**Six-rotor crop-spraying drone, 1650 mm, 16 kg load**

**Who needs it and why**
- Farms and small spraying contractors, who order from a catalogue and buy packs locally.
- They treat wet, steep or small plots where a tractor cannot go, and carry the machine in a pickup.

**Volume and supply**
- 300 a year, sold assembled, without battery.
- The maker has machining, sheet-metal, moulding, casting, welding, finishing and electronics firms within reach, but nobody who laminates fibre.

**Load and flight**
- 16 kg of spray liquid.
- 1650 mm between opposite rotor axes.
- Take-off mass, full and with battery: 45 kg at most.
- Full thrust at least 1.8 times that loaded weight, for gusts.

**Spraying**
- At least 3 L/min in total.
- One charge sprays a full tank and leaves a third of the charge.
- The user can clean the suction filter with liquid in the tank, and can drain the tank into a can.
- Nozzles at least 250 mm above the ground when parked.

**Battery (given)**
- Two six-cell 22 Ah packs in series: 44.4 V, 5.6 kg together.
- Changed in the field without tools.

**Transport**
- Folds and unfolds by hand, without tools.
- Folded, it fits a circle of 1.2 m and stands no higher than 750 mm.

**Environment and abuse**
- Spray drift, fertiliser, dust and rinsing must not reach the electronics.
- In a hard sideways landing, cheap replaceable parts give way before the body does.

**Service**
- A complete motor can be changed as a spare, without soldering.

**Design reasoning**

**What 16 kg of liquid means for each rotor**

The tank runs over at 16.3 L, and the battery adds 5.6 kg. I budget 15.4 kg for the dry machine, but aluminium structure brings it to about 18 kg with hoses and wires. I therefore size the drives for 40 kg at take-off. Each rotor hovers at 40 × 9.81 / 6 = 65 N. For the structure I take 145 N upwards at each motor.

The 1650 mm diagonal puts neighbouring rotor axes 825 mm apart. A 762 mm propeller leaves 63 mm between tips. A 600 mm propeller would leave more room, but ideal hover power rises with 1/diameter, so it would need 27% more.

**Tank below, battery on top of it**

A tank of this volume is about 260 mm high. The nozzles hang 226 mm below the arms' axes and must clear the ground by 250 mm, which puts the arms at 476 mm or higher. Standing on the root clamps, 31 mm above those axes, the tank would reach 767 mm and break the height limit. It hangs between the legs instead, with the battery on a deck sunk into its top.

Liquid and battery weigh 215 N. At 2.1 times weight that is 450 N, or 113 N on average on each of the four M5 screws that hold the tank to the leg brackets. The tank is rotomoulded HDPE, 2.5 mm thick, with brass inserts moulded in. Rotomoulding suits a hollow body at 300 a year. It asks for rounded corners and for slack at the pump, whose inserts can stray, so the pump has 5.8 mm holes under heavy washers.

**Where the arms fold**

A hinge near the body, at radius 200 mm, leaves a 625 mm arm to swing. Folded through 115 degrees, its rotor axis would still lie 590 mm from the centre, so the 92 mm motors would need a circle of 1.27 m. The next arm's hinge, 39 mm from the folded arm's axis, would stop it even before that. With the hinge at 453 mm, the moving part is 372 mm long and stops short of its neighbour. The folded rotor axes lie at radius 474 mm. With hubs turned across and blades laid back, the machine measures about 1.06 m.

Full thrust bends the fold with 145 N × 0.372 m = 54 N m. A latch underneath would hold that as a pull of 54 / 0.046 = 1.2 kN, and would depend on its adjustment. I use a threaded sleeve, M48 × 1.5. Its 46 mm bore fits both 45.94 mm noses and splices them, while its lip pulls on a 45 degree cone to close the faces. It leaves its thread after six turns, then slides back.

**Arms and centre**

The outer arm is a 40 × 1 mm tube in 6061-T6. At the socket's mouth it sees 145 × 310 = 45 N m, or 39 MPa on a section modulus of 1,165 mm³. The inner arm changes from a 46 mm square to a 38 mm octagon, so it is an investment casting in A356 with 1.5 mm walls.

Two bars press each square root into a channel of the frame. The outer bar holds 145 × 705 / 46 = 2.2 kN, which is 1.1 kN per M4 screw against 2.5 kN of preload.

Two plates on spacers would make a simple centre, but an open one that needs a separate housing against spray. I mill one frame from 30 mm plate. It gives floor, channels and sealing rim in one piece, with pocket corners sized for the cutter.

**Rotor drive**

Hovering full takes about 2.65 N m at 2,600 rpm. The motor gives 0.095 N m per ampere: 2.9 N m continuous at 30 A, 5.7 N m peak at 60 A. At 100 rpm/V, 44.4 V gives 4,440 rpm unloaded. A top speed of 3,900 rpm leaves 5.4 V to drive 60 A through battery, leads and windings; their resistance must be worked out, and may ask for a faster winding. A smaller geared motor would add a gearbox in the spray for torque that this motor already has.

Two sealed 6901 bearings, 23 mm apart, carry the 12 mm shaft. The shaft's head and the screw at its foot pass the lift into the lower bearing.

The blades are moulded in PPS-GF40, which takes up almost no water. Each swings on a 10 mm post of the hub, and a top plate ties the two posts together. At full speed I estimate a pull of 2.2 kN per blade.

**Legs that must bend first**

Four 20 × 1 mm legs lean out to skids 582 mm apart. A leg yields at 270 mm³ × 240 MPa = 65 N m. Under every leg screw, a 3 mm rib carries that moment into the frame's walls; I estimate 150 to 190 MPa there. But a leg folds only at its plastic moment, 361 mm³ × 240 MPa = 87 N m, which makes that 200 to 254 MPa, at worst past the frame's own 240. The ribs must be thicker, or the legs weaker. One moulded tee half serves all ten tube joints: 20 a machine, 6,000 a year, which justifies a mould.

**From tank to nozzle**

Six fan nozzles pass 3.5 L/min at 3 bar, within the bought pump's 5 L/min. A three-way cock at the outlet feeds the strainer, shuts the tank while the strainer is open, or drains through a barb. At 97 mm above the ground that barb is too low for a can, so a second three-way cock follows the pump. It feeds the nozzles, or a loose hose that comes with the machine, is pushed into the cock's free port and reaches a can beside the skid. The flight controller is set to run the pump for this with the rotors disarmed. Clear 8 mm hose runs through a flow meter and tees, then under each arm to a nozzle below its motor.

**Current, wires and spray**

Hovering draws about 110 A and the drives' peak 360 A. The battery plugs carry 200 A, and 400 A for 30 s. No fuse lies in this path, since one would stop all six rotors.

Each arm's wires run inside it and lie in a loose coil beyond the fold, which pays out as the arm swings. The canopy squeezes foam round frame and arms, foam bungs close the arms, and the speed controllers are potted. Weep holes in the floors stay open.

**Bought parts**

Stators, magnets, bearings, speed controllers, avionics, pump, cocks, strainers, nozzles, fittings and fasteners are bought.

**Building and repairing it**

The frame gets its leg sockets and distribution board first, then legs, tank, braces and skids. Each arm is built and wired on the bench, lowered into its channel and plugged in. Shield, avionics and hoses follow; canopy and propellers come last.

A spare motor comes with its wires and plugs. To change one, the canopy comes off, the arm's leads are unplugged and its root is lifted from the frame, so that the wires can be drawn out through the arm. Four clamp screws hold the motor on its tube, and two pins set the new one upright.

**Check against the brief**

- 16 kg of liquid: not shown yet; the tank holds 16.3 L as drawn, but 0.6% of extra shrinkage would take the spare 0.3 L. The mould must allow for the moulder's tolerance.
- 1650 mm diagonal: met, 2 × 825 mm.
- 300 a year: the processes suit it; not costed.
- Take-off mass, 45 kg: 40 kg by estimate, to be weighed.
- Thrust, 1.8 times weight: 6 × 140 / 392 = 2.1 by calculation if the voltage suffices, to be tested on a stand.
- Flow, 3 L/min: 3.5 L/min by nozzle rating, if the pump's data confirm it at 3 bar; to be tested.
- One tank per charge: 16 / 3.5 = 4.6 minutes of spraying, against 22 Ah / 110 A = 12 minutes of full-weight hover, of which two thirds, 8 minutes, may be used. To be flown.
- Filter cleaning: met; the cock shuts the tank.
- Draining into a can: met by calculation. A can's mouth 0.4 m up asks 0.04 bar of a pump that works at 3 bar, and at 5 L/min a brimful tank takes 16.3 / 5 = 3.3 minutes. Without a charged battery the machine must be raised, on a tailgate for instance, and drained through the tank cock's barb.
- Nozzle height, 250 mm: met, 290 mm at the lowest point.
- Given battery, changed without tools: met, with a hook-and-loop strap and hand plugs; the link between the two packs is not part of the machine.
- Folding by hand: met, with six turns of each sleeve.
- Folded circle, 1.2 m: met, about 1.06 m.
- Height, 750 mm: met, 667 mm over the antenna.
- Spray kept out: not at the pump, whose motor has open vents in its top; it needs a sealed motor and driver. The rest is to be tested.
- Legs give way before the body: not shown; to be tested once ribs or legs are changed.
- Motor spare without soldering: met, its leads unplug from the board.

Some weak spots stay open. Full hover uses 91% of the motors' continuous torque, which leaves little for hot days. A motor that overheats can drop the machine on someone, so one must run with its propeller at 2.65 N m, or proportionally more if the machine weighs over 40 kg, in the hottest air we sell for, until its winding's temperature settles; if that is too high, a longer stator wound for the same rpm/V is needed, which adds mass. The dry machine is over its budget, and a much lighter structure would need fibre laminate, which the maker cannot get, so the budget must be reset. No catch holds a folded arm, and the straps for transport are not in the model yet. The tank cock's lever hangs 61 mm above the ground, where stubble can catch it, and needs a guard.

I have not put any longer stator into the model that follows. The motor's heat run holds up its release.

design.py (build123d, millimetres) builds the pieces and their assembly, and ends with product, the parts list, where each made piece names the folder of its shop programs. Its other words: bodies: what moves as one, the first standing still; joins: how the copies of a body hold; joints: a tree, each at 0 in the pose drawn; stops: copies that meet at the end of a range; couples: gears, screws, belts and cables; cables: drawn only; order: each copy with the way it comes from, and how far; show: about six seconds of the product at work; carries: the load of its use; yearly: how many are made in a year; spec: the ratings, loads, sizes and flows of such a product; drives: what moves each axis; tools: tool points with their payload; balances: it walks, flies, swims or balances. Part 1 of 4:

FILE: design.py
"""Spraying hexacopter, 1650 mm wheelbase, 16 kg of liquid."""
import functools
from math import cos, pi, radians, sin, sqrt, tan

from build123d import *


# Layout. The body's x runs from the filler to the pump; an arm's x runs outward.
ARMS = 6
ROTOR_R = 825
ARM_Z = 516
BODY_TURN = -30
ARM_ANGLES = [30 + 60 * k for k in range(ARMS)]
BAY_ANGLES = [60 * k for k in range(ARMS)]
PROP_ANGLES = [88, 147, 22, 86, 146, 27]
PITCH = {3: 0.5, 4: 0.7, 5: 0.8, 6: 1}
CLEAR = {3: 3.4, 4: 4.5, 5: 5.5, 6: 6.6}
SNUG = {3: 3.2, 4: 4.2}
TUBE_PLAY = 0.2  # on the diameter of drawn tube
TAPPING_PILOT = 2.4
EDGE_BREAK = 0.3  # on pieces that are too large to tumble
DOWEL_D, DOWEL_L, DOWEL_SLIP = 3, 6, 3.05  # the pins that clock each motor on its tube and each stator on its carrier
DOWEL_SEAT = 2.98  # reamed under size, since only its grip keeps an m6 pin from shaking out

# Centre frame, heights from the arm axes
FRAME_LOW, FRAME_FLOOR, BAY_FLOOR, RIM_TOP, WELL_BEVEL = -27, 2, 1.5, -10, 0.5
FRAME_ARM_R, FRAME_BAY_R, FRAME_RIM = 177, 167.5, 2.5
WELL_R, BAY_IN = 102, 107  # the wall between them ties the six arms together, so the wires pass over it, not through it
SADDLE_W, SADDLE_WAIST, SADDLE_BOSS, SADDLE_TAPER = 33, 27, 5, 6
FRAME_CORNER, ROOT_THREAD_L, BOSS_D, BOSS_THREAD_L = 4.5, 10, 7, 8
CLAMP_X, ROOT_SCREW_Y = (120, 166), 28.5
ROOT_HOLES = [(x, y) for x in CLAMP_X for y in (-ROOT_SCREW_Y, ROOT_SCREW_Y)]
ARM_WINDOW, CHANNEL_PLAY = (143, 34, 36), 0.3  # middle, length, width; the arm closes it
DRAIN_D, WELL_DRAIN_R, BAY_DRAIN_R = 3, 92, 113
RIB_T, RIB_TOP, RIB_BOSS, RIB_TAPER = 3, -12, 10, (3, 12)  # a rib through each leg screw takes the sway of a landing into the walls
RIB_DRAINS = [(41, 142), (72, 140), (108, 115)]
LEAD_HOLES, GLAND_D, GLAND_P, GLAND_HOLE, GLAND_L, GLAND_AF = [(28, -14), (28, 14)], 20, 1.5, 20.2, 28, 24
LOOM_HOLES, GROMMET_HOLE = [(48, -76), (-48, 76)], 18
CANOPY_SCREW_Z, CANOPY_PAD_W = -14, 11.5
SEAL_Z, SEAL_W, SEAL_T, SEAL_ROOM = -26, 6, 4, -19  # foam tape round the frame, which the canopy squeezes to 2.9
CLAMP_W, CLAMP_T = 12, 8  # two bars across its pillars press each arm into its channel; their screws take 2 N m (2.5 kN)
ROOT_PIN_X, ROOT_PIN_DEPTH = 121.5, 3.5  # this pin keeps the arm from creeping out
LOOM_D, LOOM_Z, BUNG_SLIT = 10, 7, 0.3  # the three wires of an arm, in heat-shrink sleeve wherever they are gripped or sealed
CLIP_X, CLIP_SCREW_Y, CLIP_W, CLIP_TAIL = 106.5, -11.5, 9, 1.6  # a cushioned clip holds them clear of the well's wall

# Distribution board, shield and avionics
BOARD_R, BOARD_T, BOARD_Z, BOARD_HOLE_R = 80, 2.4, 0, 70  # its plugs look over the wall of the well
XT90_R, XT90_PITCH, XT90_W, XT90_H, XT90_L, XT90_PIN = 45.5, 10.9, 21, 10, 27, 3.5  # mates with XT90PW board sockets
XT90_PIN_R, XT90_HOLE, XT90_TAB_AHEAD, XT90_TAB_PITCH, XT90_TAB_SLOT = 48, 3.8, 9.4, 18.9, (1.4, 0.6)
XT90_NOSE, XT90_CONTACT = 10, 4.5  # the depth of the socket's shroud, and its bullet contacts
PLUG_PLAY = 0.25  # a plug is held by its sprung contacts, and stands this clear of the shroud and of the board
BOARD_HOLE, THROTTLE_AT = 3.2, (70, 17)
LEAD_D, LEAD_PITCH, LEAD_SLOT = 6.4, 6.6, (11, 4.5)  # two 8 AWG leads on each pole
SHUNT_AT, SHUNT_PITCH, SHUNT_SIZE = (-10.5, -14), 35, (54, 18, 3)
TERMINAL_D, TERMINAL_H, TERMINAL_HOLE = 14, 6, 8
SHUNT_BOLTS = [(SHUNT_AT[0] + s * SHUNT_PITCH / 2, SHUNT_AT[1]) for s in (-1, 1)]
SHUNT_WASHER, SHUNT_SPRING = (6.4, 18, 1.6), (6.4, 14, 1.5, 1.75)  # bore, diameter, thickness, fitted height; the screws take 4 N m
SENSE_PITCH, SENSE_PIN, SENSE_AT = 10, (1.5, 5), (-4, -28)  # the shunt's own pins, at the ends of its element, and their header
STANDOFF_L = 35  # leaves room for the plugs and for the bends of their leads
SHIELD_R, SHIELD_T, SHIELD_FLANGE, SHIELD_DROP = 86, 2, 44, 18  # its lid carries the avionics
SHIELD_Z = BOARD_Z + BOARD_T + STANDOFF_L
LOOM_AT, MODULE_OUTLET_AT, PUMP_OUTLET_AT, PORT_D = (-14, 8), (0, 32), (57, 0), 24
SHIELD_PORTS = [(LOOM_AT, PORT_D), (MODULE_OUTLET_AT, GROMMET_HOLE)]
CONTROLLER_AT, POWER_MODULE_AT, RECEIVER_AT = (37, 0), (0, 61), (-2, -58)

# Canopy, heights from the arm axes; crown rows are (z, x of the middle, half length, half width)
CANOPY_LOW, CANOPY_WALL, CANOPY_DRAFT, CANOPY_ROUND = -26, 1.4, 3, 3  # the skirt leans in for forming
CANOPY_ARM_R, CANOPY_BAY_R = 181.5, 172
CROWN = [(29, 0, 215, 215), (44, 0, 182, 182), (55, -9, 143, 148), (68, -24, 110, 102), (79, -32, 64, 54), (83, -35, 14, 10)]
TAB_W, TAB_H, TAB_RISE = 20, 48, 1.5
NOTCH_AT, NOTCH_W, NOTCH_D, NOTCH_TOP = 184.5, 52, 40, 25
ARM_SEAL_T, ARM_SEAL_TOP, ARM_SEAL_GRIP = 5, 26, 0.3  # foam round each arm, which the notch squeezes by a third
ARM_SEAL_W = (53.2, 51.8)  # below and above
CANOPY_PAD_R = 171.2

# Inner arm: rows are (x, half width, corner)
ROOT_X, ROOT_W, OCT_W = 112, 46, 38
INNER_ROWS = [(ROOT_X, 23, 4), (202, 23, 4), (212, 22.6, 4.7), (228, 21, 7.5), (244, 19.4, 10.4), (254, 19, 11), (383, 19, 11)]
ARM_BLEND = 6
INNER_WALL = 1.5
LAND_END, LAND_ROUND = 174, 1  # in its channel the root is square, so that the side walls stand on the frame
PILLAR_W, PILLAR_L = 48.4, 16  # under each clamp the side walls thicken into pillars
SPIGOT_D, SPIGOT_L, SPIGOT_BORE, SPIGOT_FLATS = 37.8, 39, 34.4, 31.4

# Fold joint, x from the split
FOLD_R, FOLD_ANGLE = 453, 115
PIN_Y, PIN_D, PIN_L = 15.5, 4, 26  # the pin is loose in the tongue, so that the locked faces carry the arm
KNUCKLE_R, KNUCKLE_FILLET, KNUCKLE_ROOM, TONGUE_W, TONGUE_PLAY = 5.5, 3.2, 8.3, 12, 0.1
KEY_W, KEY_H, KEY_LEAD, KEYWAY_W = 7.96, 4, 0.5, 8  # a key across from the pin keeps the motor upright
NOSE_D, WAY_D, WAY_FLAT, WAY_L = 45.94, 37, 5, 11
THREAD_D, THREAD_P, THREAD_X0, THREAD_X1, SHOULDER_X = 48, 1.5, -23, -14, 21  # the sleeve is a greased union nut, which pulls on a 45 degree cone
COLLAR_X, COLLAR_W, COLLAR_BORE, COLLAR_DEPTH = -70, 42, 38, 40
LUG_L, LUG_W, LUG_Z, SLIT_W, SLIT_L = 18, 12, -28, 2, 20
PINCH_X, PINCH_Z, SIDE_SCREW_X = (-65.5, -57), -24.7, -48
SOCKET_X, SOCKET_END, SOCKET_D, SOCKET_TAPER = 22, 62, 43, (2, 0.7)
RIVET_X, RIVET_HOLE, RIVET_SINK = 37, 3.3, 1
RING_D, RING_CORD, RING_GROOVE, RING_BORE = 46, 1.5, 2.4, 48.6
RING_X = THREAD_X0 - RING_GROOVE / 2
SLEEVE_X0, SLEEVE_X1, SLEEVE_D = -27, 26, 55
SLEEVE_BORE, SLEEVE_LIP, THREAD_CORE = 46, 43.4, 46.4  # the bore is a close fit on both noses, and splices them
RELIEF_D, THREAD_RELIEF, MIDDLE_RELIEF = 49, (-12, -7), (4, 16)
FLUTES, FLUTE_D, FLUTE_DEPTH, FLUTE_L = 14, 10, 1.3, 44
SLEEVE_TRAVEL = 48
TUBE_D, TUBE_WALL, TUBE_L = 40, 1, 302
BUNG_T, BUNG_GRIP = 6, 0.8  # bungs close both ends of each arm round the wires; the grip is on each side
SLACK_X, SLACK_R, SLACK_PITCH = 55, 11, 100  # the wires lie in a loose coil, which pays out as the arm folds

# Motor, from its axis and the arm's axis
BASE_D, BASE_H, BASE_WALL, BASE_ROOF = 92, 23, 2, 3
CRADLE_X0, CRADLE_X1, CRADLE_R, WING_X, WING_T, WING_W = -93, -47, 23, -84, 7.5, 33
CLAMP_HOLES = [(x, y) for x in (-78, -68) for y in (-27.5, 27.5)]
CAP_GAP, CAP_FLANGE, CAP_WINDOWS, CAP_WINDOW = 0.5, 5, (-80, -64), (9, 22)
POD_PIN_X = sum(CAP_WINDOWS) / 2
PORT_Z, WIRE_PORT = -10.5, (26, 14, 5.2)  # width, height and corner: the arm's XT90 plug passes it
PORT_SEAL, PORT_SEAL_T = (26.6, 14.6, 5.5), 4  # it stays with the motor, and is bedded in sealant on its rim and round the wires
WIRE_D = 4.5  # supply and phase wires are 12 AWG
PHASE_X, PHASE_Y, PHASE_Z, PHASE_SLOT_X, PHASE_SLOT_W = -30, (9.5, 14.5, 19.5), -12.5, -29, 7
PHASE_TURN, PHASE_PLUG = (8, -4), (10, 20, 8)  # the phase wires loop round this point to their plug, so that the cover can be lowered
PHASE_NOSE, PHASE_CONTACT, PHASE_PITCH = 8, 3.5, PHASE_Y[1] - PHASE_Y[0]
PHASE_PLUG_AT = (PHASE_TURN[0] - PHASE_PLUG[0], 2 * PHASE_TURN[1] - PHASE_Y[1], PHASE_Z)
COVER_D, COVER_T, COVER_HOLE_R, LAMP_X, LAMP_PEG, COVER_DRAIN = 90, 3, 40.5, -32, 10, (38, 0)
COVER_HOLES = [(COVER_HOLE_R * cos(radians(a)), COVER_HOLE_R * sin(radians(a))) for a in (45, 135, 225, 315)]
PAD_L, PAD_W, PAD_T = 46, 25, 0.5  # under the speed controller, which it lifts clear of the rod's screws
PILOT_D, PILOT_L, CARRIER_HOLE_R = 28, 3, 17.5
CARRIER_HOLES = [(CARRIER_HOLE_R * cos(radians(a)), CARRIER_HOLE_R * sin(radians(a))) for a in (0, 120, 240)]
STATOR_D, STATOR_BORE, STATOR_Z, STATOR_H, SLOTS, POLES = 81, 42, 7, 20, 36, 42
COIL_Z = STATOR_Z - 3.5
SHAFT_D, SPACER_D, BEARING_D, BEARING_H, BEARING_Z = 12, 15, 24, 6, (1, 24)  # sealed 6901 bearings
SHAFT_PRESS = 0.04  # in the bell
BEARING_PRESS = 0.02  # N7 on C3 bearings: tight to 90 C
STATOR_PIN_Z, STATOR_PIN_OUT = 11, 1.5
HEAD_D, HEAD_Z, HEAD_H, HEAD_RECESS, SHAFT_END = 16, 39, 4, 2.5, 1.3
COVER_THREAD_L, CARRIER_THREAD_L, SHAFT_THREAD_L = 8, 10, 12
BELL_BOSS_Z, BELL_RIM_Z, BELL_WEB_Z, BELL_WEB_R, BELL_BOSS = 32.5, 36, 39, 37.5, (29, 31, 4.5)
BELL_D, BELL_BORE, BELL_LOW, BELL_SEAM, BELL_EDGE, BELL_TOP = 90, 87, 1.5, 33, 37, 41
HUB_HOLES = [(x, y) for x in (-10.5, 10.5) for y in (-11.4, 11.4)]  # on a 31 circle
HUB_FLANGE, HUB_H, HUB_BAR, HUB_END, HUB_RELIEF = 5, 10.2, 13, 22, 2.5
PIVOT_R, PROP_D, ROOT_D, ROOT_T, WASHER_T, HUB_PLATE_T, HUB_PLATE_END = 42, 762, 26, 10, 1, 4, 24
POST_D, PIVOT_D, WAVE_GAP = 10, 10.2, 1.3  # each blade swings on a post, under the pressure of a wave spring
WAVE_BORE, WAVE_D, WAVE_T, SPRING_PILOT_H = 14, 20, 0.25, 0.8
HUB_SLOTS, HUB_SLOT_L, HUB_SLOT_W = (-18, 18), 16, 6.5
BLADE_Z = BELL_TOP + HUB_H + WAVE_GAP + WASHER_T + ROOT_T / 2
HUB_TOP = BLADE_Z + ROOT_T / 2 + WASHER_T
BLADE_SWING = 95.5
# Blade rows: radius, leading edge, trailing edge, thickness, pitch angle, camber, and how far the section is still the shank's full oval
BLADE_ROWS = [(PIVOT_R, 12.6, -12.6, 9.4, 0, 0, 1), (53, 12.6, -12.6, 9.4, 0, 0, 1), (60, 12.8, -13, 9, 2.5, 0, 0.9), (67, 14.3, -16, 8.2, 7.5, 0.2, 0.6),
              (76, 17, -23, 6.9, 14, 0.8, 0.25), (88, 21, -32, 5.4, 18, 1.7, 0.04), (104, 24, -36, 4.6, 19, 2.5, 0), (125, 25, -37, 4.5, 18.5, 3, 0),
              (155, 25, -36, 4.5, 16.5, 3.1, 0), (200, 24, -33, 4.4, 14, 3, 0), (250, 22, -29, 4.3, 11.8, 2.7, 0), (300, 19, -24, 3.7, 10, 2.2, 0),
              (340, 16, -19, 2.8, 8.6, 1.7, 0), (364, 13, -15, 2.2, 8, 1.1, 0), (375, 9, -12, 1.9, 7.5, 0.7, 0), (PROP_D / 2, 2, -9, 1.6, 7.5, 0.2, 0)]
EDGE_LAND, CONING, ROOT_DRAFT = 0.8, 1.4, 0.1
GATE_SINK = 0.8  # a flat on the eye's rim keeps the gate's vestige inside the circle that swings past the hub
EYE_GROOVE_R, EYE_WEB, CORE_W, SHANK_SKIN = 9.2, 3, 1.6, 3  # narrow grooves keep the deep root free of voids
SHANK_GROOVES = [(-9, 8.5, 29), (-4.5, 11.5, 37), (0, 12.5, 44), (4.5, 11.5, 52), (9, 8.5, 56), (13.5, 31, 56)]  # y, start and end, from the pivot

# Drop rod and nozzle, from the motor's axis and the arm's axis
ROD_D, ROD_WALL, ROD_TOP, ROD_L = 18, 1, -55, 105
ROD_FLANGE_D, ROD_FLANGE_T, ROD_SOCKET_LOW, ROD_SCREW_Z = 38, 3, -75, -64
ROD_SOCKET_D, ROD_NECK_D, ROD_NECK_Z, ROD_SOCKET_BORE = 24, 21, (-57, -50), 16
ROD_HOLES = [(0, -15.2), (0, 15.2)]
ROD_SLOT_Z, ROD_SLOT_L, ROD_SLOT_W = -99, 34, 10
ROD_SLIT_L = 22  # lets the clamp draw the rod onto the nozzle
VALVE_Z, NOZZLE_CAP_Z = -17, -38
HOSE_D, UNION_AT, UNION_DIP, UNION_L, FITTING_D = 8, (-41, 0, -54), 50, 36, 14
TIE_X, TIE_W, TIE_T = (352, 718), 4, 1.2

# Landing gear; s is measured up the leg from the skid
GEAR_D, GEAR_WALL, LEG_X, LEG_LEAN = 20, 1, 72, 20
SKID_Y, SKID_L, FOAM_D, FOAM_L = 291, 500, 36, 162
BRACE_S, BRACKET_S = 95, 290
LEG_S = (ARM_Z + FRAME_LOW - FOAM_D / 2) / cos(radians(LEG_LEAN))
LEG_TOP_Y = SKID_Y - LEG_S * sin(radians(LEG_LEAN))
BUTT = GEAR_D / 2 + 0.2
LEG_SOCKET_D, LEG_SOCKET_LOW, LEG_SOCKET_BASE, LEG_SEAT, LEG_BOLT_Z, LEG_SCREW_X = 24, -52, -13, -9, -32, 18
LEG_L, BRACE_L = LEG_S + LEG_SEAT - BUTT, 2 * (LEG_X - BUTT)
CROSS_L = 2 * (SKID_Y - BRACE_S * sin(radians(LEG_LEAN)) - BUTT)
LEG_HOLES = [(x + dx, y) for y in (-LEG_TOP_Y, LEG_TOP_Y) for x in (-LEG_X, LEG_X) for dx in (-LEG_SCREW_X, LEG_SCREW_X)]
TEE_D, TEE_HALF, TEE_STEM, TEE_GAP, TEE_BOSS, TEE_BOSS_H = 26, 15, 36, 0.3, 14, 7
TEE_HOLES = [(TEE_BOSS, SNUG[3], TEE_BOSS_H), (-TEE_BOSS, TAPPING_PILOT, TEE_BOSS_H + 2.5)]  # one screw passes, the other bites
PEG_Y, PEG_D, PEG_H, PEG_HOLE = 27, 4.8, 1.3, 5  # pegs in the tees lock into the tubes' ends
BRACKET_L, BRACKET_D, BRACKET_FOOT, BRACKET_LUG = 32, 25, 4, 19.5
BRACKET_SCREW_X, BRACKET_PINCH_Y, BRACKET_PINCH_Z = -19, -16, (-8, 8)

# Tank: each facet is a point, its bearing and its slope, and stands on both sides
WAIST_Z, WAIST_Y, TAIL_X, TAIL_LEAN, DECK_Z, TANK_ROUND = 255, 172, 220, 12, 303, 8
TANK_LOW, TANK_WALL = 128, 2.5
FILLER_AT, FILLER_TILT = (-273, 0, 352), 14
BELLY = [((0, WAIST_Y, WAIST_Z), 90, LEG_LEAN), ((0, WAIST_Y, WAIST_Z), 90, -20), ((0, 142, 172), 90, -58),
         ((TAIL_X, 0, WAIST_Z), 0, 30), ((TAIL_X, 0, WAIST_Z), 0, -TAIL_LEAN), ((148, WAIST_Y, WAIST_Z), 45, 14), ((148, WAIST_Y, WAIST_Z), 45, -15),
         ((-140, WAIST_Y, WAIST_Z), 135, 17), ((-140, WAIST_Y, WAIST_Z), 135, -20), ((-205, 0, WAIST_Z), 180, 15), ((-205, 0, WAIST_Z), 180, -30),
         ((0, 0, 345), 0, 90), ((0, 0, TANK_LOW), 0, -90), ((70, 0, TANK_LOW), 180, -79)]
NOSE = [(FILLER_AT, 180, 90 - FILLER_TILT), ((-90, 0, DECK_Z), 0, 25), ((-205, 90, WAIST_Z), 100, 8), ((-205, 90, WAIST_Z), 113, -20),
        ((-333, 0, 324), 180, -14), ((-304, 0, 233), 180, -66), ((0, 0, 195), 0, -90)]
DECK = [((0, 0, DECK_Z), 0, -90), ((0, 95, DECK_Z), 90, -25), ((-105, 0, DECK_Z), 180, -25)]
CHANNEL = [((0, 0, 280), 0, -90), ((0, 16, 280), 90, -15), ((-60, 0, 280), 180, -25)]
BATTERY_STOP = [((0, 0, 320), 0, 90), ((135, 0, DECK_Z), 180, 25), ((0, 62, DECK_Z), 90, 35), ((TAIL_X, 0, WAIST_Z), 0, 30), ((0, 0, 285), 0, -90)]
RECESS = [((0, 0, 252), 0, 87), ((0, 132, 165), 88, 26), ((-140, 0, 170), 180, 26), ((-140, 102, 170), 135, 26), ((95, 0, TANK_LOW), 0, 26)]
RECESS_ROUND = 18  # the underside is domed in, so that the tank runs over at 16.3 L; the trough round the dome falls to the outlet
STAND_OFF = (SKID_Y - WAIST_Y) * cos(radians(LEG_LEAN)) - (WAIST_Z - FOAM_D / 2) * sin(radians(LEG_LEAN))
INSERT_FLANGE, DECK_INSERTS = 1, [(30, -84), (30, 84)]
INSERT_WALL, INSERT_L, INSERT_THREAD_L = 1.5, 12, 10.5
NECK_HOLE, NECK_BORE, NECK_H, NECK_FLANGE = 88, 80, 20, 108
NECK_D, NECK_P, NECK_ROOT, NECK_THREAD, NECK_FLANGE_T = 106, 3, 102, (5.5, 17.5), 2.5  # a coarse thread
FILLER_CAP_D, FILLER_CAP_LOW, FILLER_CAP_WALL, DISH_D, DISH_DEPTH, GRIPS = 111, 4, 3, 74, 1.5, 24
GASKET_D, GASKET_BORE, GASKET_T, GASKET_GROOVE = 107.4, 88, 3, 107  # the gasket is captive in a groove behind the cap's thread
CAP_SEAT, CAP_CORE = NECK_H + 0.7 * GASKET_T, NECK_D - 1.08 * NECK_P
VENT_X, VENT_D, UMBRELLA_D = 20, 3, 15
VENT_HOLES = [(0, VENT_D), (-4.8, 2), (4.8, 2)]  # y and diameter: the valve's stem, and two air holes under its skirt
OUTLET_X, OUTLET_HOLE, OUTLET_L, G14_D, G14_P, G14_L = 122, 22, 14, 13.157, 1.337, 12  # G1/4 port
COCK_DROP, COCK_W, COCK_PORT, COCK_BALL, COCK_BORE, COCK_TURN = 17, 22, 23, 18, 8, 90
LEVER_X, LEVER_W, LEVER_T, LEVER_L = 13, 8, 4, 32
DRAIN_PORT, DRAIN_WAYS = 28, [(0, 0, 1), (0, 1, 0), (0, -1, 0)]  # the second cock's ports: from the pump, to the nozzles, to a can
FILTER_D, FILTER_INLET, FILTER_PORT, FILTER_HEAD, BOWL_L, SCREEN_D = 36, 24, 32, 9, 42, 18
KEEPER_L, KEEPER_W, KEEPER_H, KEEPER_S, KEEPER_SLOT = 88, 12, 8, 10, 3.5
STRAP_W, STRAP_T, TAPE_AT, TAPE_L = 25, 1.5, [(35, -56), (35, 56)], 130
PUMP_X, PUMP_D, PUMP_TOP, PUMP_HEAD, PUMP_LOW, PUMP_PORT = 36, 50, 6, -76, -138, (22, -122)
PUMP_FEET, PUMP_FOOT_T = [(y, z) for z in (-13, -68) for y in (-39, 39)], 6
PUMP_HOLE, PUMP_WASHER = 5.8, (4.3, 12, 1.6)  # wide holes under heavy DIN 7349 washers take up the 1.6 by which the tank's inserts stray

# Antenna mast and lamp band
MAST_ARM, MAST_X, MAST_D, MAST_L, FOOT_W, FOOT_TOP, MAST_SEAT = 1, 263, 6, 112, 12, 36, 24
ANTENNA_D, ANTENNA_H, FOOT_SCREW_Y, FOOT_LUG = 78, 12, -27, 10
BAND_ARM, BAND_X, BAND_W, BAND_T, BAND_SCREW_Z, BAND_PAD = 4, 192, 14, 2.5, 31, 4

UP = (Align.CENTER, Align.CENTER, Align.MIN)
DOWN = (Align.CENTER, Align.CENTER, Align.MAX)


def toward(at, way):
    """A place whose z points along way."""
    return Plane(at, z_dir=way).location


# Places
BODY = Rot(0, 0, BODY_TURN)
CENTRE = BODY * Pos(0, 0, ARM_Z)
ARM = [CENTRE * Rot(0, 0, a) for a in ARM_ANGLES]
BAY = [CENTRE * Rot(0, 0, a) for a in BAY_ANGLES]
HINGE = [a * Pos(FOLD_R, 0, 0) for a in ARM]
MOTOR = [a * Pos(ROTOR_R, 0, 0) for a in ARM]
ROTOR = [Pos(m.position) * Rot(0, 0, a) for m, a in zip(MOTOR, PROP_ANGLES)]
PIVOTS = [[r * Rot(0, 0, a) * Pos(PIVOT_R, 0, BLADE_Z) for a in (0, 180)] for r in ROTOR]
NOZZLE = [m * Pos(0, 0, ROD_TOP - ROD_L) for m in MOTOR]
UNION = [m * Pos(UNION_AT) * Rot(0, UNION_DIP, 0) for m in MOTOR]
SIDES = [Rot(0, 0, a) * Pos(0, -SKID_Y, FOAM_D / 2) * Rot(-LEG_LEAN, 0, 0) for a in (0, 180)]
LEGS = [BODY * s * Pos(x, 0, 0) for s in SIDES for x in (-LEG_X, LEG_X)]
BRACKETS = [s * Pos(x, 0, BRACKET_S) * Rot(0, flip, 0) for s, flip in zip(SIDES, (0, 180)) for x in (-LEG_X, LEG_X)]
TEES = [*(leg * Rot(90, 0, 0) for leg in LEGS),
        *(BODY * s * Plane((x, 0, BRACE_S), x_dir=(0, 0, x), z_dir=(0, -1, 0)).location for s in SIDES for x in (-LEG_X, LEG_X)),
        *(BODY * s * Pos(0, 0, BRACE_S) * Rot(LEG_LEAN, 0, 0) for s in SIDES)]
TEE_HALVES = [t * Rot(0, a, 0) for t in TEES for a in (0, 180)]
FILLER = Pos(FILLER_AT) * Rot(0, -FILLER_TILT, 0)
OUTLET = Pos(OUTLET_X, 0, TANK_LOW)
PUMP = Pos(TAIL_X, 0, WAIST_Z) * Rot(0, TAIL_LEAN, 0)
KEEPERS = [Rot(0, 0, a) * Pos(0, -WAIST_Y, WAIST_Z) * Rot(90 - LEG_LEAN, 0, 0) * Pos(0, KEEPER_S, 0) for a in (0, 180)]
SIDE_INSERTS = [b * toward((BRACKET_SCREW_X, STAND_OFF, 0), (0, -1, 0)) for b in BRACKETS]
SMALL_INSERTS = [*(PUMP * toward((0, y, z), (1, 0, 0)) for y, z in PUMP_FEET), *(Pos(x, y, DECK_Z) for x, y in DECK_INSERTS)]
LEG_LEADS, LEG_TIE_S, FRONT_TIE_S = [((9, 7.8), 3.5), ((11, 3), 2.5)], (370, 260), 218  # place and diameter of the pump's and the meter's lead
MAST_LEAD, MAST_TIE_Z = ((-4.3, 0), 2.5), (48, 112)
METER = BODY * SIDES[0] * Pos(LEG_X - 4, GEAR_D / 2, 138)
HOSE_TEES = [BODY * Pos(-52, -212, 148) * Rot(0, 35, 0) * Rot(90, 0, 0),
             *(BODY * Pos(x, y, 472) * Rot(0, 0, a) for y, a in ((-78, 180), (78, 0)) for x in (-40, 14))]
COCK = BODY * OUTLET * Pos(0, 0, -OUTLET_L - COCK_DROP)
FILTER = COCK * Pos(0, COCK_PORT + FILTER_INLET, 0)
BOWL = FILTER * toward((-FILTER_HEAD, 0, 0), (-1, 0, 0))
DRAIN_COCK = BODY * Plane((165, -227, 130), x_dir=(0, 0, -1), z_dir=(0, 1, 0)).location  # in line with the flow meter
CROSS_UNION = BODY * Pos(-101, -181, 165) * Rot(0, 0, 125) * Rot(0, 10, 0)
PLUS_PLUG, MINUS_PLUG = BODY * Pos(160, -2, 330) * Rot(0, -6, 0) * Rot(0, 0, -60), BODY * Pos(182, 7, 333) * Rot(0, -6, 0)
MAST = ARM[MAST_ARM] * Pos(MAST_X, 0, 0)
BAND = ARM[BAND_ARM] * Pos(BAND_X, 0, 0)


# Shapes that several pieces use
def half_section(points):
    """The face that is revolved: (r, z) about z, or (x, r) about x."""
    with BuildSketch(Plane.XZ) as face:
        Polygon(*points, align=None)
    return face.sketch


@functools.cache
def tapped(d, depth):
    """A blind tapped hole, down from z = 0, drilled three pitches deeper."""
    core, drilled = (d - PITCH[d]) / 2, depth + 3 * PITCH[d]
    with BuildPart() as hole:
        revolve(half_section([(0, 0), (d / 2, 0), (d / 2, -depth), (core, -depth), (core, -drilled), (0, -drilled - core * tan(radians(20)))]), Axis.Z)
    return hole.part


def turned_by(point, angle):
    a = radians(angle)
    return point[0] * cos(a) - point[1] * sin(a), point[0] * sin(a) + point[1] * cos(a)


def both_sides(points):
    """An outline from its half above the x axis."""
    return [*points, *((x, -y) for x, y in reversed(points))]


def chamfered_square(half, corner):
    return [turned_by(p, a) for a in (0, 90, 180, 270) for p in ((half, half - corner), (half - corner, half))]


def twelve_sides(arm_r, bay_r, z=0):
    with BuildSketch(Plane.XY.offset(z)) as plan:
        RegularPolygon(arm_r, 6, major_radius=False)
        RegularPolygon(bay_r, 6, major_radius=False, rotation=30, mode=Mode.INTERSECT)
    return plan.sketch


def near(sketch, points):
    """The corners of a sketch that lie nearest to these points."""
    return [sketch.vertices().sort_by_distance(p)[0] for p in points]


def make_tube(d, wall, length):
    with BuildPart() as tube:
        with BuildSketch():
            Circle(d / 2)
            Circle(d / 2 - wall, mode=Mode.SUBTRACT)
        extrude(amount=length)
    return tube.part


# Centre
def drains():
    """One in every pocket, and two in the well."""
    beside_ribs = [(s * x, t * y) for s in (-1, 1) for t in (-1, 1) for x, y in RIB_DRAINS]
    return [*(turned_by((r, 0), a) for a in BAY_ANGLES[::3] for r in (WELL_DRAIN_R, BAY_DRAIN_R)), *beside_ribs]


def canopy_pads(reach):
    """The pads behind the canopy's tabs, out to reach."""
    with BuildSketch() as pad:
        foot = (FRAME_BAY_R, CANOPY_PAD_W)
        Polygon(*both_sides([(FRAME_BAY_R - 1, 2 * CANOPY_PAD_W), (FRAME_BAY_R, 2 * CANOPY_PAD_W), foot, (CANOPY_PAD_R, CANOPY_PAD_W - 7)]), align=None)
        fillet(near(pad, both_sides([foot])), 6.5)
        Rectangle(2 * reach, 5 * CANOPY_PAD_W, mode=Mode.INTERSECT)
    with BuildSketch() as pads:
        with PolarLocations(0, ARMS):
            add(pad.sketch)
    return pads.sketch


def bay_plan(end):
    """The room between two arms' saddles, out to end."""
    inner, outer = ((r - SADDLE_W * sin(radians(30))) / cos(radians(30)) for r in (BAY_IN, end))
    near_boss, far_boss = CLAMP_X[0] + SADDLE_BOSS, CLAMP_X[1] - SADDLE_BOSS
    saddle = [(inner, SADDLE_W), (near_boss, SADDLE_W), (near_boss + SADDLE_TAPER, SADDLE_WAIST), (far_boss - SADDLE_TAPER, SADDLE_WAIST), (far_boss, SADDLE_W),
              (outer, SADDLE_W)]
    with BuildSketch() as bay:
        Polygon(*both_sides([turned_by((x, -y), 30) for x, y in saddle]), align=None)
        fillet(bay.vertices(), FRAME_CORNER)
    return bay.sketch


def bay_pockets():
    """All six bays, less the ribs over the legs, with corners that a cutter can reach."""
    flat, taper = RIB_TAPER
    half = [(-WELL_R / 2, RIB_T / 2), (-taper, RIB_T / 2), (-flat, RIB_BOSS / 2), (flat, RIB_BOSS / 2), (taper, RIB_T / 2), (WELL_R / 2, RIB_T / 2)]
    with BuildSketch() as cells:
        with PolarLocations(0, ARMS):
            add(bay_plan(FRAME_BAY_R - FRAME_RIM))
        with Locations(*LEG_HOLES):
            Polygon(*both_sides(half), align=None, rotation=90, mode=Mode.SUBTRACT)
    with BuildSketch() as pockets:
        for cell in cells.faces():
            if cell.area > pi * FRAME_CORNER ** 2 * 2:
                add(Face(cell.outer_wire().offset_2d(0.3 - FRAME_CORNER).offset_2d(FRAME_CORNER - 0.3)))
    return pockets.sketch


def make_centre_frame():
    floor, bay_floor, side = FRAME_LOW + FRAME_FLOOR, FRAME_LOW + BAY_FLOOR, PILLAR_W / 2 + CHANNEL_PLAY
    with BuildSketch() as channel:
        Polygon(*both_sides([(FRAME_ARM_R + 9, side), (ROOT_X - 5, side), (ROOT_X - 5, 17), (ROOT_X, 12)]), align=None)
        fillet(channel.vertices(), FRAME_CORNER)
    with BuildPart() as frame:
        extrude(twelve_sides(FRAME_ARM_R, FRAME_BAY_R, FRAME_LOW), amount=-FRAME_LOW)
        extrude(canopy_pads(FRAME_BAY_R + TAB_RISE), amount=FRAME_LOW)
        extrude(canopy_pads(CANOPY_PAD_R + 1), amount=SEAL_ROOM)
        revolve(half_section([(0, floor), (WELL_R, floor), (WELL_R, -WELL_BEVEL), (WELL_R + WELL_BEVEL, 0), (0, 0)]), Axis.Z, mode=Mode.SUBTRACT)
        for top, end in ((RIM_TOP, FRAME_BAY_R + 15), (RIB_TOP, FRAME_BAY_R - FRAME_RIM)):
            with BuildSketch(Plane.XY.offset(top)):
                with PolarLocations(0, ARMS):
                    add(bay_plan(end))
            extrude(amount=-top, mode=Mode.SUBTRACT)
        with BuildSketch(Plane.XY.offset(bay_floor)):
            add(bay_pockets())
        extrude(amount=RIB_TOP - bay_floor, mode=Mode.SUBTRACT)
        with BuildSketch(Plane.XY.offset(-ROOT_W / 2)):
            with PolarLocations(0, ARMS, start_angle=ARM_ANGLES[0]):
                add(channel.sketch)
        extrude(amount=ROOT_W / 2, mode=Mode.SUBTRACT)
        with Locations((0, 0, floor)), PolarLocations(BOARD_HOLE_R, ARMS):
            Cylinder(BOSS_D / 2, BOARD_Z - floor, align=UP)
        with BuildSketch():  # windows and pins under the arms, drains and cable holes
            with PolarLocations(ARM_WINDOW[0], ARMS, start_angle=ARM_ANGLES[0]):
                RectangleRounded(*ARM_WINDOW[1:], 6)
            with PolarLocations(ROOT_PIN_X, ARMS, start_angle=ARM_ANGLES[0]):
                Circle(DOWEL_SEAT / 2)
            with Locations(*drains()):
                Circle(DRAIN_D / 2)
            with Locations(*LEAD_HOLES):
                Circle(GLAND_HOLE / 2)
            with Locations(*LOOM_HOLES):
                Circle(GROMMET_HOLE / 2)
            with Locations(*LEG_HOLES):
                Circle(CLEAR[5] / 2)
        extrude(amount=FRAME_LOW, mode=Mode.SUBTRACT)
        rim_and_windows = frame.faces().sort_by(Axis.Z)[0].wires().sort_by(SortBy.LENGTH)[-1 - ARMS:]
        chamfer(rim_and_windows.edges(), EDGE_BREAK)
        with PolarLocations(0, ARMS, start_angle=ARM_ANGLES[0]):
            with Locations(*ROOT_HOLES):
                add(tapped(4, ROOT_THREAD_L), mode=Mode.SUBTRACT)
            with Locations((CLIP_X, CLIP_SCREW_Y)):
                add(tapped(3, BOSS_THREAD_L), mode=Mode.SUBTRACT)
        with Locations((0, 0, BOARD_Z)), PolarLocations(BOARD_HOLE_R, ARMS):
            add(tapped(3, BOSS_THREAD_L), mode=Mode.SUBTRACT)
        with PolarLocations(0, ARMS), Locations(toward((CANOPY_PAD_R, 0, CANOPY_SCREW_Z), (1, 0, 0))):
            Cylinder(1.5, CANOPY_PAD_R - FRAME_BAY_R + FRAME_RIM, align=DOWN, mode=Mode.SUBTRACT)
    return frame.part


def make_root_clamp():
    with BuildPart() as clamp:
        with BuildSketch():
            Rectangle(CLAMP_W, 2 * SADDLE_W)
            with GridLocations(0, 2 * ROOT_SCREW_Y, 1, 2):
                Circle(CLEAR[4] / 2, mode=Mode.SUBTRACT)
        extrude(amount=CLAMP_T / 2, both=True)
    return clamp.part


def make_distribution_board():
    with BuildPart() as board:
        with BuildSketch():
            Circle(BOARD_R)
            with PolarLocations(BOARD_HOLE_R, ARMS):
                Circle(BOARD_HOLE / 2, mode=Mode.SUBTRACT)
            with Locations(*LEAD_HOLES):
                SlotOverall(*LEAD_SLOT, mode=Mode.SUBTRACT)
            with Locations(*SHUNT_BOLTS):
                Circle(TERMINAL_HOLE / 2, mode=Mode.SUBTRACT)
            with PolarLocations(XT90_PIN_R, ARMS, start_angle=ARM_ANGLES[0]), GridLocations(0, XT90_PITCH, 1, 2):
                Circle(XT90_HOLE / 2, mode=Mode.SUBTRACT)
            with PolarLocations(XT90_PIN_R + XT90_TAB_AHEAD, ARMS, start_angle=ARM_ANGLES[0]), GridLocations(0, XT90_TAB_PITCH, 1, 2):
                SlotOverall(*XT90_TAB_SLOT, mode=Mode.SUBTRACT)
        extrude(amount=BOARD_T)
    return board.part


def make_shield_box():
    bend = SHIELD_R - 2 * SHIELD_T
    with BuildSketch(Plane.XZ) as flange:
        with Locations((bend, -SHIELD_T)):
            Circle(2 * SHIELD_T)
            Circle(SHIELD_T, mode=Mode.SUBTRACT)
            Rectangle(9, 9, align=Align.MIN, mode=Mode.INTERSECT)
            with Locations((SHIELD_T, 0)):
                Rectangle(SHIELD_T, SHIELD_DROP - SHIELD_T, align=(Align.MIN, Align.MAX))
    with BuildPart() as shield:
        with BuildSketch():
            Polygon(*(turned_by((bend, y), a) for a in BAY_ANGLES for y in (-SHIELD_FLANGE / 2, SHIELD_FLANGE / 2)), align=None)
            with PolarLocations(BOARD_HOLE_R, ARMS):
                Circle(CLEAR[3] / 2, mode=Mode.SUBTRACT)
            for at, d in SHIELD_PORTS:
                with Locations(at):
                    Circle(d / 2, mode=Mode.SUBTRACT)
        extrude(amount=SHIELD_T)
        for a in BAY_ANGLES:
            extrude(flange.sketch.rotate(Axis.Z, a), amount=SHIELD_FLANGE / 2, both=True)
    return shield.part


@functools.cache
def canopy_body(inset, low=CANOPY_LOW):
    """The canopy as a solid, inset from its outside and standing on low."""
    slope = tan(radians(CANOPY_DRAFT))
    flare = (CANOPY_LOW - low) * slope - inset
    with BuildPart() as crown:
        for z, x, a, b in CROWN:
            with BuildSketch(Plane.XY.offset(z - inset)):
                with Locations((x, 0)):
                    Ellipse(a, b)
        loft()
        extrude(crown.faces().sort_by(Axis.Z)[0], amount=90)
    with BuildPart() as tab:
        top = CANOPY_LOW + TAB_H - inset / 3
        for z, rise in ((low, TAB_RISE), (top - 2, TAB_RISE), (top + 1, -0.5)):
            with BuildSketch(Plane.XY.offset(z)):
                grow = (low - z) * slope
                face = CANOPY_BAY_R + rise + flare + grow
                Polygon(*both_sides([(face - 4, TAB_W / 2 + 8 + grow), (face, TAB_W / 2 + grow)]), align=None)
        loft(ruled=True)
    with BuildPart() as body:
        extrude(twelve_sides(CANOPY_ARM_R + flare, CANOPY_BAY_R + flare, low), amount=140, taper=CANOPY_DRAFT)
        add(crown.part, mode=Mode.INTERSECT)
        fillet(body.edges().filter_by(lambda e: low + 1 < e.bounding_box().max.Z < CROWN[2][0]), CANOPY_ROUND - inset)
        with PolarLocations(0, ARMS):
            add(tab.part)
    return body.part


def make_canopy():
    with BuildPart() as canopy:
        add(canopy_body(0))
        add(canopy_body(CANOPY_WALL, CANOPY_LOW - 1), mode=Mode.SUBTRACT)
        with BuildSketch(Plane.XY.offset(NOTCH_TOP)):
            with PolarLocations(NOTCH_AT, ARMS, start_angle=ARM_ANGLES[0]):
                SlotOverall(NOTCH_W, NOTCH_D, rotation=90)
        extrude(amount=-60, mode=Mode.SUBTRACT)
        with PolarLocations(CANOPY_BAY_R, ARMS), Locations(toward((0, 0, CANOPY_SCREW_Z), (1, 0, 0))):
            Cylinder(CLEAR[3] / 2, 10, mode=Mode.SUBTRACT)
    return canopy.part


def make_rim_seal():
    """The tape of one bay, from arm seal to arm seal."""
    with BuildSketch() as edge:
        add(twelve_sides(FRAME_ARM_R, FRAME_BAY_R))
        add(canopy_pads(FRAME_BAY_R + TAB_RISE))
    with BuildPart() as seal:
        with BuildSketch(Plane.XY.offset(SEAL_Z)):
            offset(edge.sketch, amount=SEAL_T)
            add(edge.sketch, mode=Mode.SUBTRACT)
            Polygon(*both_sides([turned_by((x, -ARM_SEAL_W[0] / 2), 30) for x in (WELL_R, 2 * FRAME_ARM_R)]), align=None, mode=Mode.INTERSECT)
        extrude(amount=SEAL_W)
    return seal.part


def make_arm_seal():  # closed-cell EPDM foam, self-adhesive toward the frame
    (below, above), (_, half, corner) = ARM_SEAL_W, INNER_ROWS[0]
    with BuildSketch() as arm:
        Polygon(*chamfered_square(half - ARM_SEAL_GRIP, corner), align=None)
        fillet(arm.vertices(), ARM_BLEND)
    with BuildPart() as seal:
        with BuildSketch():
            Polygon((below / 2, SEAL_Z), (above / 2, ARM_SEAL_TOP), (-above / 2, ARM_SEAL_TOP), (-below / 2, SEAL_Z), align=None)
            add(arm.sketch, mode=Mode.SUBTRACT)
        extrude(amount=ARM_SEAL_T)
    return seal.part


# Arms
def arm_loft(wall, end):
    """Through the arm's rows as far as end, inset by wall: a square whose blended chamfers grow into an octagon."""
    sections = []
    for x, half, corner in INNER_ROWS:
        with BuildSketch(Plane.YZ.offset(min(x, end))) as section:
            Polygon(*chamfered_square(half - wall, corner - 0.6 * wall), align=None)
            fillet(section.vertices(), ARM_BLEND - wall)
        sections.append(section.sketch.face())
    with BuildPart() as body:
        for stretch in (sections[:2], sections[1:-1], sections[-2:]):
            loft(stretch)
    return body.part


@functools.cache
def inner_arm_body(stock=0):
    end = INNER_ROWS[-1][0]
    with BuildPart() as body:
        add(arm_loft(0, end))
        with BuildSketch(Plane.YZ.offset(ROOT_X)):
            RectangleRounded(ROOT_W, ROOT_W, LAND_ROUND)
        extrude(amount=LAND_END - ROOT_X)
        for x in CLAMP_X:
            with BuildSketch(Plane.YZ.offset(x)):
                RectangleRounded(PILLAR_W, ROOT_W, LAND_ROUND)
            extrude(amount=PILLAR_L / 2, both=True)
        with Locations(toward((end, 0, 0), (1, 0, 0))):
            Cylinder(SPIGOT_D / 2 + stock, SPIGOT_L + stock, align=UP)
    return body.part

@functools.cache
def inner_arm_core(past=1):
    """The room inside; in the spigot it is round, with flats behind the collar screws."""
    neck = INNER_ROWS[-1][0] - INNER_WALL
    with BuildPart() as core:
        add(arm_loft(INNER_WALL, neck))
        with BuildSketch(Plane.YZ.offset(ROOT_X - past)):
            RectangleRounded(ROOT_W - 2 * INNER_WALL, ROOT_W - 2 * INNER_WALL, 2 * LAND_ROUND)
        extrude(amount=LAND_END - INNER_WALL - ROOT_X + past)
        with BuildSketch(Plane.YZ.offset(neck)):
            Circle(SPIGOT_BORE / 2)
            Rectangle(SPIGOT_FLATS, SPIGOT_BORE + 2, mode=Mode.INTERSECT)
        extrude(amount=INNER_WALL + SPIGOT_L + past)
    return core.part


def make_inner_arm():
    with BuildPart() as arm:
        add(inner_arm_body())
        add(inner_arm_core(), mode=Mode.SUBTRACT)
        chamfer(arm.edges().filter_by(GeomType.CIRCLE).group_by(Axis.X)[-1].sort_by(SortBy.RADIUS)[-1], 0.5)
        with Locations((ROOT_PIN_X, 0, -ROOT_W / 2)):
            Cylinder(SNUG[3] / 2, 10, mode=Mode.SUBTRACT)
        with Locations(toward((FOLD_R + SIDE_SCREW_X, 0, 0), (0, 1, 0))):
            Cylinder(3 / 2, OCT_W + 2, mode=Mode.SUBTRACT)
    return arm.part


def knuckle_plan(way, ear):
    """What one half of the fold may fill, seen from above; way is -1 for the inner half and 1 for the outer."""
    slope = radians(90 - FOLD_ANGLE / 2)
    with BuildSketch() as plan:
        with Locations((0, PIN_Y)):
            Polygon((0, 0), (0, -60), (way * 90, -60), (way * 90, 90 * tan(slope)), align=None)
            Circle(KNUCKLE_R if ear else KNUCKLE_ROOM, mode=Mode.ADD if ear else Mode.SUBTRACT)
        if ear:
            fillet(near(plan, [(0, PIN_Y - KNUCKLE_R), (way * KNUCKLE_R * cos(slope), PIN_Y + KNUCKLE_R * sin(slope))]), KNUCKLE_FILLET)
    return plan.sketch


def cable_way():
    with BuildSketch(Plane.YZ) as way:
        Circle(WAY_D / 2)
        with Locations((WAY_FLAT, 0)):
            Rectangle(WAY_D, WAY_D, align=(Align.MIN, Align.CENTER), mode=Mode.SUBTRACT)
        fillet(way.vertices().group_by(Axis.X)[-1], 5.5)
    return way.sketch


def inner_nose():
    """The land under the sleeve's mouth, the O-ring's groove, the thread and the nose."""
    groove, crest = THREAD_X0 - RING_GROOVE, THREAD_D / 2
    return [(SLEEVE_X0, crest), (groove, crest), (groove, RING_D / 2), (THREAD_X0, RING_D / 2), (THREAD_X0, crest), (THREAD_X1 - 1, crest),
            (THREAD_X1, NOSE_D / 2), (KNUCKLE_R, NOSE_D / 2)]


def inner_socket():
    """The bore for the inner arm, and the hollow behind it."""
    bore, floor = COLLAR_BORE / 2, COLLAR_X + COLLAR_DEPTH
    return [(-WAY_L, 0), (-WAY_L, WAY_D / 2), (floor, WAY_D / 2), (floor, bore), (COLLAR_X + 0.5, bore), (COLLAR_X, bore + 0.5)]


def make_inner_hinge():
    with BuildPart() as room:
        extrude(knuckle_plan(-1, False), amount=40, both=True)
        extrude(knuckle_plan(-1, True), amount=PIN_L / 2, both=True)
        with BuildSketch(Plane.XZ) as key:
            Rectangle(KEY_H, KEY_W, align=(Align.MIN, Align.CENTER))
            chamfer(key.vertices().group_by(Axis.X)[-1], KEY_LEAD)
        extrude(amount=NOSE_D)
    with BuildPart() as half:
        revolve(half_section([(SLEEVE_X0, 0), *inner_nose(), (KNUCKLE_R, 0)]), Axis.X)
        with BuildSketch(Plane.YZ.offset(COLLAR_X)):
            RegularPolygon(COLLAR_W / 2, 8, major_radius=False, rotation=22.5)
        extrude(amount=SLEEVE_X0 - COLLAR_X)
        with Locations((COLLAR_X, 0, LUG_Z)):
            Box(LUG_L, LUG_W, 8, align=(Align.MIN, Align.CENTER, Align.MIN))
        add(room.part, mode=Mode.INTERSECT)
        revolve(half_section([(COLLAR_X, 0), *inner_socket()]), Axis.X, mode=Mode.SUBTRACT)
        extrude(cable_way(), amount=WAY_L, both=True, mode=Mode.SUBTRACT)
        with Locations((-KNUCKLE_ROOM, 0, 0)):  # the fork
            Box(20, 30, TONGUE_W + TONGUE_PLAY, align=(Align.MIN, Align.MIN, Align.CENTER), mode=Mode.SUBTRACT)
        with BuildSketch(Plane.XY.offset(LUG_Z)):
            with Locations((COLLAR_X, 0)):
                SlotOverall(2 * SLIT_L, SLIT_W)
        extrude(amount=12, mode=Mode.SUBTRACT)
        with Locations((0, PIN_Y, 0)):
            Cylinder(PIN_D / 2, PIN_L, mode=Mode.SUBTRACT)
        with Locations(toward((SIDE_SCREW_X, 0, 0), (0, 1, 0))):
            Cylinder(CLEAR[3] / 2, COLLAR_W, mode=Mode.SUBTRACT)
        with Locations(*(toward((x, 0, PINCH_Z), (0, -1, 0)) for x in PINCH_X)):
            Cylinder(3 / 2, LUG_W, mode=Mode.SUBTRACT)
            Cylinder(CLEAR[3] / 2, LUG_W / 2, align=UP, mode=Mode.SUBTRACT)
    return half.part


def outer_hinge_profile():
    """The nose, the cone that the sleeve's lip pulls on, and the socket for the tube, whose tapered end leads the lip on."""
    nose, collar, bore, (long, deep) = NOSE_D / 2, SOCKET_D / 2, (TUBE_D + TUBE_PLAY) / 2, SOCKET_TAPER
    return [(-KNUCKLE_R, 0), (-KNUCKLE_R, nose), (SHOULDER_X, nose), (SHOULDER_X + nose - collar, collar), (SOCKET_END - long, collar), (SOCKET_END, collar - deep),
            (SOCKET_END, bore + 0.3), (SOCKET_END - 0.3, bore), (SOCKET_X, bore), (SOCKET_X, WAY_D / 2), (WAY_L, WAY_D / 2), (WAY_L, 0)]


def make_outer_hinge():
    with BuildPart() as room:
        extrude(knuckle_plan(1, False), amount=40, both=True)
        extrude(knuckle_plan(1, True), amount=TONGUE_W / 2, both=True)
    with BuildPart() as half:
        revolve(half_section(outer_hinge_profile()), Axis.X)
        add(room.part, mode=Mode.INTERSECT)
        extrude(cable_way(), amount=WAY_L, both=True, mode=Mode.SUBTRACT)
        Box(KEY_H + 0.5, NOSE_D, KEYWAY_W, align=(Align.MIN, Align.MAX, Align.CENTER), mode=Mode.SUBTRACT)
        with Locations((0, PIN_Y, 0)):
            Cylinder(SNUG[4] / 2, PIN_L, mode=Mode.SUBTRACT)
        with Locations((RIVET_X, 0, SOCKET_D / 2)):
            CounterSinkHole(RIVET_HOLE / 2, RIVET_HOLE / 2 + RIVET_SINK * tan(radians(60)), 4, 120)
    return half.part


def make_lock_sleeve():  # when it is tight, its mouth is flush with the inner half's collar
    r, mouth, crest, relief, bore, lip = (d / 2 for d in (SLEEVE_D, RING_BORE, THREAD_D, RELIEF_D, SLEEVE_BORE, SLEEVE_LIP))
    cone, (a, b), (c, d) = SHOULDER_X + NOSE_D / 2, THREAD_RELIEF, MIDDLE_RELIEF
    with BuildPart() as sleeve:
        revolve(half_section([(SLEEVE_X0, mouth + 0.4), (SLEEVE_X0, r - 0.5), (SLEEVE_X0 + 0.5, r), (SLEEVE_X1 - 5, r), (SLEEVE_X1 - 3.8, r - 1.2),
                              (SLEEVE_X1 - 1.2, r - 1.2), (SLEEVE_X1, r - 2.4), (SLEEVE_X1, lip), (cone - lip, lip), (cone - bore, bore), (d, bore), (d, relief),
                              (c, relief), (c, bore), (b + 1, bore), (b, THREAD_CORE / 2), (b, relief), (a, relief), (a, crest), (THREAD_X0, crest),
                              (THREAD_X0, mouth), (SLEEVE_X0 + 1, mouth)]), Axis.X)
        with BuildSketch(Plane.YZ.offset(SLEEVE_X0)):
            with PolarLocations(r - FLUTE_DEPTH + FLUTE_D / 2, FLUTES):
                Circle(FLUTE_D / 2)
        extrude(amount=FLUTE_L, mode=Mode.SUBTRACT)
    return sleeve.part


def make_arm_tube():
    with BuildPart() as tube:
        add(make_tube(TUBE_D, TUBE_WALL, TUBE_L))
        with Locations(toward((0, 0, RIVET_X - SOCKET_X), (-1, 0, 0))):
            Cylinder(RIVET_HOLE / 2, TUBE_D, align=UP, mode=Mode.SUBTRACT)
        with Locations(toward((0, 0, ROTOR_R + POD_PIN_X - FOLD_R - SOCKET_X), (1, 0, 0))):
            Cylinder(DOWEL_SLIP / 2, TUBE_D + 2, mode=Mode.SUBTRACT)
    return tube.part


def loom_hole(x):
    """The hole for an arm's wires. They are pushed in sideways through its slit, after their plug has passed."""
    with BuildSketch() as hole:
        with Locations((x, 0)):
            Circle(LOOM_D / 2)
            Rectangle(ROOT_W, BUNG_SLIT, align=(Align.MIN, Align.CENTER))
    return hole.sketch


def make_root_bung():  # closed-cell EPDM foam
    width = ROOT_W - 2 * INNER_WALL + 2 * BUNG_GRIP
    with BuildPart() as bung:
        with BuildSketch():
            RectangleRounded(width, width, 2 * LAND_ROUND + BUNG_GRIP)
            add(loom_hole(LOOM_Z), mode=Mode.SUBTRACT)
        extrude(amount=BUNG_T)
    return bung.part


def make_tube_bung():  # closed-cell EPDM foam
    with BuildPart() as bung:
        with BuildSketch():
            Circle(TUBE_D / 2 - TUBE_WALL + BUNG_GRIP)
            add(loom_hole(-PORT_Z), mode=Mode.SUBTRACT)
        extrude(amount=BUNG_T)
    return bung.part


def make_port_seal():  # closed-cell EPDM foam
    with BuildPart() as seal:
        with BuildSketch():
            RectangleRounded(*PORT_SEAL, rotation=90)
            add(loom_hole(0), mode=Mode.SUBTRACT)
        extrude(amount=PORT_SEAL_T)
    return seal.part


# Motors
def base_plan():
    """The base from above: the disc, flaring into the wings that carry the clamp screws."""
    with BuildSketch() as plan:
        Circle(BASE_D / 2)
        Polygon(*both_sides([(WING_X, WING_W), (-62, WING_W), (-57, 27), (0, 27)]), align=None)
        fillet(near(plan, both_sides([(-37, 27)])), 24)
        fillet(near(plan, both_sides([(WING_X, WING_W), (-62, WING_W), (-57, 27)])), 5.5)
    return plan.sketch


def phase_slot():
    with BuildSketch() as slot:
        with Locations((PHASE_SLOT_X, PHASE_Y[1])):
            SlotCenterToCenter(PHASE_Y[2] - PHASE_Y[0], PHASE_SLOT_W, rotation=90)
    return slot.sketch


def make_motor_base():
    with BuildSketch(Plane.YZ.offset(CRADLE_X1)) as waste:  # what is cut away under the wings
        with Locations((0, -WING_T)):
            Rectangle(BASE_D, BASE_D, align=(Align.CENTER, Align.MAX))
        Circle(CRADLE_R, mode=Mode.SUBTRACT)
        fillet(near(waste, [(y, -WING_T) for y in (-CRADLE_R, CRADLE_R)]), 5.2)
    with BuildSketch(Plane.XY.offset(-BASE_ROOF)) as pocket:
        Circle(BASE_D / 2 - BASE_WALL)
        with Locations(*COVER_HOLES):
            Circle(4, mode=Mode.SUBTRACT)
        fillet([v for v in pocket.vertices() if abs(v.Y) > 1 and Vector(v).length > COVER_HOLE_R + 2 and abs(Vector(v).length - BASE_D / 2 + BASE_WALL) < 0.01], 4.2)
    with BuildPart() as base:
        extrude(base_plan(), amount=-BASE_H)
        chamfer(base.edges().group_by(Axis.Z)[-1].filter_by(lambda e: e.center().X > -55), 1)
        extrude(waste.sketch, amount=CRADLE_X0 - CRADLE_X1, mode=Mode.SUBTRACT)
        with BuildSketch(Plane.YZ.offset(CRADLE_X0)):
            Circle(CRADLE_R)
            Rectangle(BASE_D, BASE_D, align=(Align.CENTER, Align.MAX), mode=Mode.INTERSECT)
        extrude(amount=WING_X - CRADLE_X0)
        with Locations(toward((CRADLE_X1 - 1, 0, 0), (-1, 0, 0))):
            Cylinder(TUBE_D / 2, 60, align=UP, mode=Mode.SUBTRACT)
        extrude(pocket.sketch, amount=-BASE_H, mode=Mode.SUBTRACT)
        with BuildSketch(Plane.YZ.offset(CRADLE_X1 - 2)):
            with Locations((0, PORT_Z)):
                RectangleRounded(*WIRE_PORT)
        extrude(amount=12, mode=Mode.SUBTRACT)
        with BuildSketch():
            Circle(PILOT_D / 2)
            with Locations(*CARRIER_HOLES):
                Circle(CLEAR[4] / 2)
            add(phase_slot())
            with Locations((POD_PIN_X, 0)):
                Circle(DOWEL_SEAT / 2)
            with Locations(*CLAMP_HOLES):
                Circle(4 / 2)
        extrude(amount=-BASE_H, mode=Mode.SUBTRACT)
        with Locations(*(toward((x, y, -BASE_H), (0, 0, -1)) for x, y in COVER_HOLES)):
            add(tapped(3, COVER_THREAD_L), mode=Mode.SUBTRACT)
    return base.part


def clamp_cap_section():
    with BuildSketch(Plane.YZ.offset(CRADLE_X0)) as section:
        Circle(CRADLE_R)
        with Locations((0, CAP_GAP)):
            Rectangle(2 * WING_W, CAP_FLANGE, align=(Align.CENTER, Align.MIN))
            Rectangle(BASE_D, BASE_D, align=(Align.CENTER, Align.MIN), mode=Mode.INTERSECT)
        Circle(TUBE_D / 2, mode=Mode.SUBTRACT)
    return section.sketch


def make_clamp_cap():
    with BuildSketch() as plan:
        add(base_plan())
        Rectangle(-2 * CRADLE_X0, 2 * CRADLE_R + 1)
        fillet(near(plan, both_sides([(WING_X, CRADLE_R + 0.5)])), 3.2)
    with BuildPart() as cap:
        extrude(clamp_cap_section(), amount=CRADLE_X1 - 1 - CRADLE_X0)
        extrude(plan.sketch, amount=CRADLE_R + 1, mode=Mode.INTERSECT)
        with BuildSketch():
            with Locations(*((x, 0) for x in CAP_WINDOWS)):
                RectangleRounded(*CAP_WINDOW, 3.2)
            with Locations(*CLAMP_HOLES):
                Circle(CLEAR[4] / 2)
            with Locations((POD_PIN_X, 0)):
                Circle(DOWEL_SEAT / 2)
        extrude(amount=CRADLE_R + 1, mode=Mode.SUBTRACT)
    return cap.part


def make_base_cover():
    with BuildPart() as cover:
        with BuildSketch():
            Circle(COVER_D / 2)
            with Locations(*COVER_HOLES, COVER_DRAIN):
                Circle(CLEAR[3] / 2, mode=Mode.SUBTRACT)
            with Locations(*ROD_HOLES):
                Circle(3 / 2, mode=Mode.SUBTRACT)
            with Locations((LAMP_X, 0)):
                Circle(LAMP_PEG / 2, mode=Mode.SUBTRACT)
        extrude(amount=COVER_T)
    return cover.part


def make_stator_carrier():
    pilot, seat, bore, top = PILOT_D / 2 - 0.02, STATOR_BORE / 2 - 0.02, (BEARING_D - BEARING_PRESS) / 2, BEARING_Z[1] + BEARING_H
    with BuildPart() as carrier:
        revolve(half_section([(bore + 0.3, -PILOT_L), (pilot - 0.4, -PILOT_L), (pilot, 0.4 - PILOT_L), (pilot, 0), (seat + 2, 0), (seat + 2, STATOR_Z),
                              (seat, STATOR_Z), (seat, STATOR_Z + 13), (seat - 1, STATOR_Z + 14), (bore + 2.5, STATOR_Z + 14), (bore + 2.5, top),
                              (bore + 0.3, top), (bore, top - 0.3), (bore, BEARING_Z[1]), (bore - 1.2, BEARING_Z[1]), (bore - 1.2, BEARING_Z[0] + BEARING_H),
                              (bore, BEARING_Z[0] + BEARING_H), (bore, 0.3 - PILOT_L)]), Axis.Z)
        with Locations(*(toward((x, y, 0), (0, 0, -1)) for x, y in CARRIER_HOLES)):
            add(tapped(4, CARRIER_THREAD_L), mode=Mode.SUBTRACT)
        with Locations(toward((-seat, 0, STATOR_PIN_Z), (1, 0, 0))):
            Cylinder(DOWEL_SEAT / 2, DOWEL_L, align=UP, mode=Mode.SUBTRACT)
    return carrier.part


def make_motor_shaft():
    r, end, seat, top = SHAFT_D / 2, SHAFT_END, BEARING_Z[1] + BEARING_H - 0.3, HEAD_Z + HEAD_H
    with BuildPart() as shaft:
        revolve(half_section([(0, end), (r - 0.4, end), (r, end + 0.4), (r, seat), (r + SHAFT_PRESS / 2, seat + 0.3), (r + SHAFT_PRESS / 2, HEAD_Z),
                              (HEAD_D / 2 - 0.02, HEAD_Z), (HEAD_D / 2 - 0.02, top - 0.5), (HEAD_D / 2 - 0.5, top), (0, top)]), Axis.Z)
        with Locations(toward((0, 0, end), (0, 0, -1))):
            add(tapped(5, SHAFT_THREAD_L), mode=Mode.SUBTRACT)
    return shaft.part
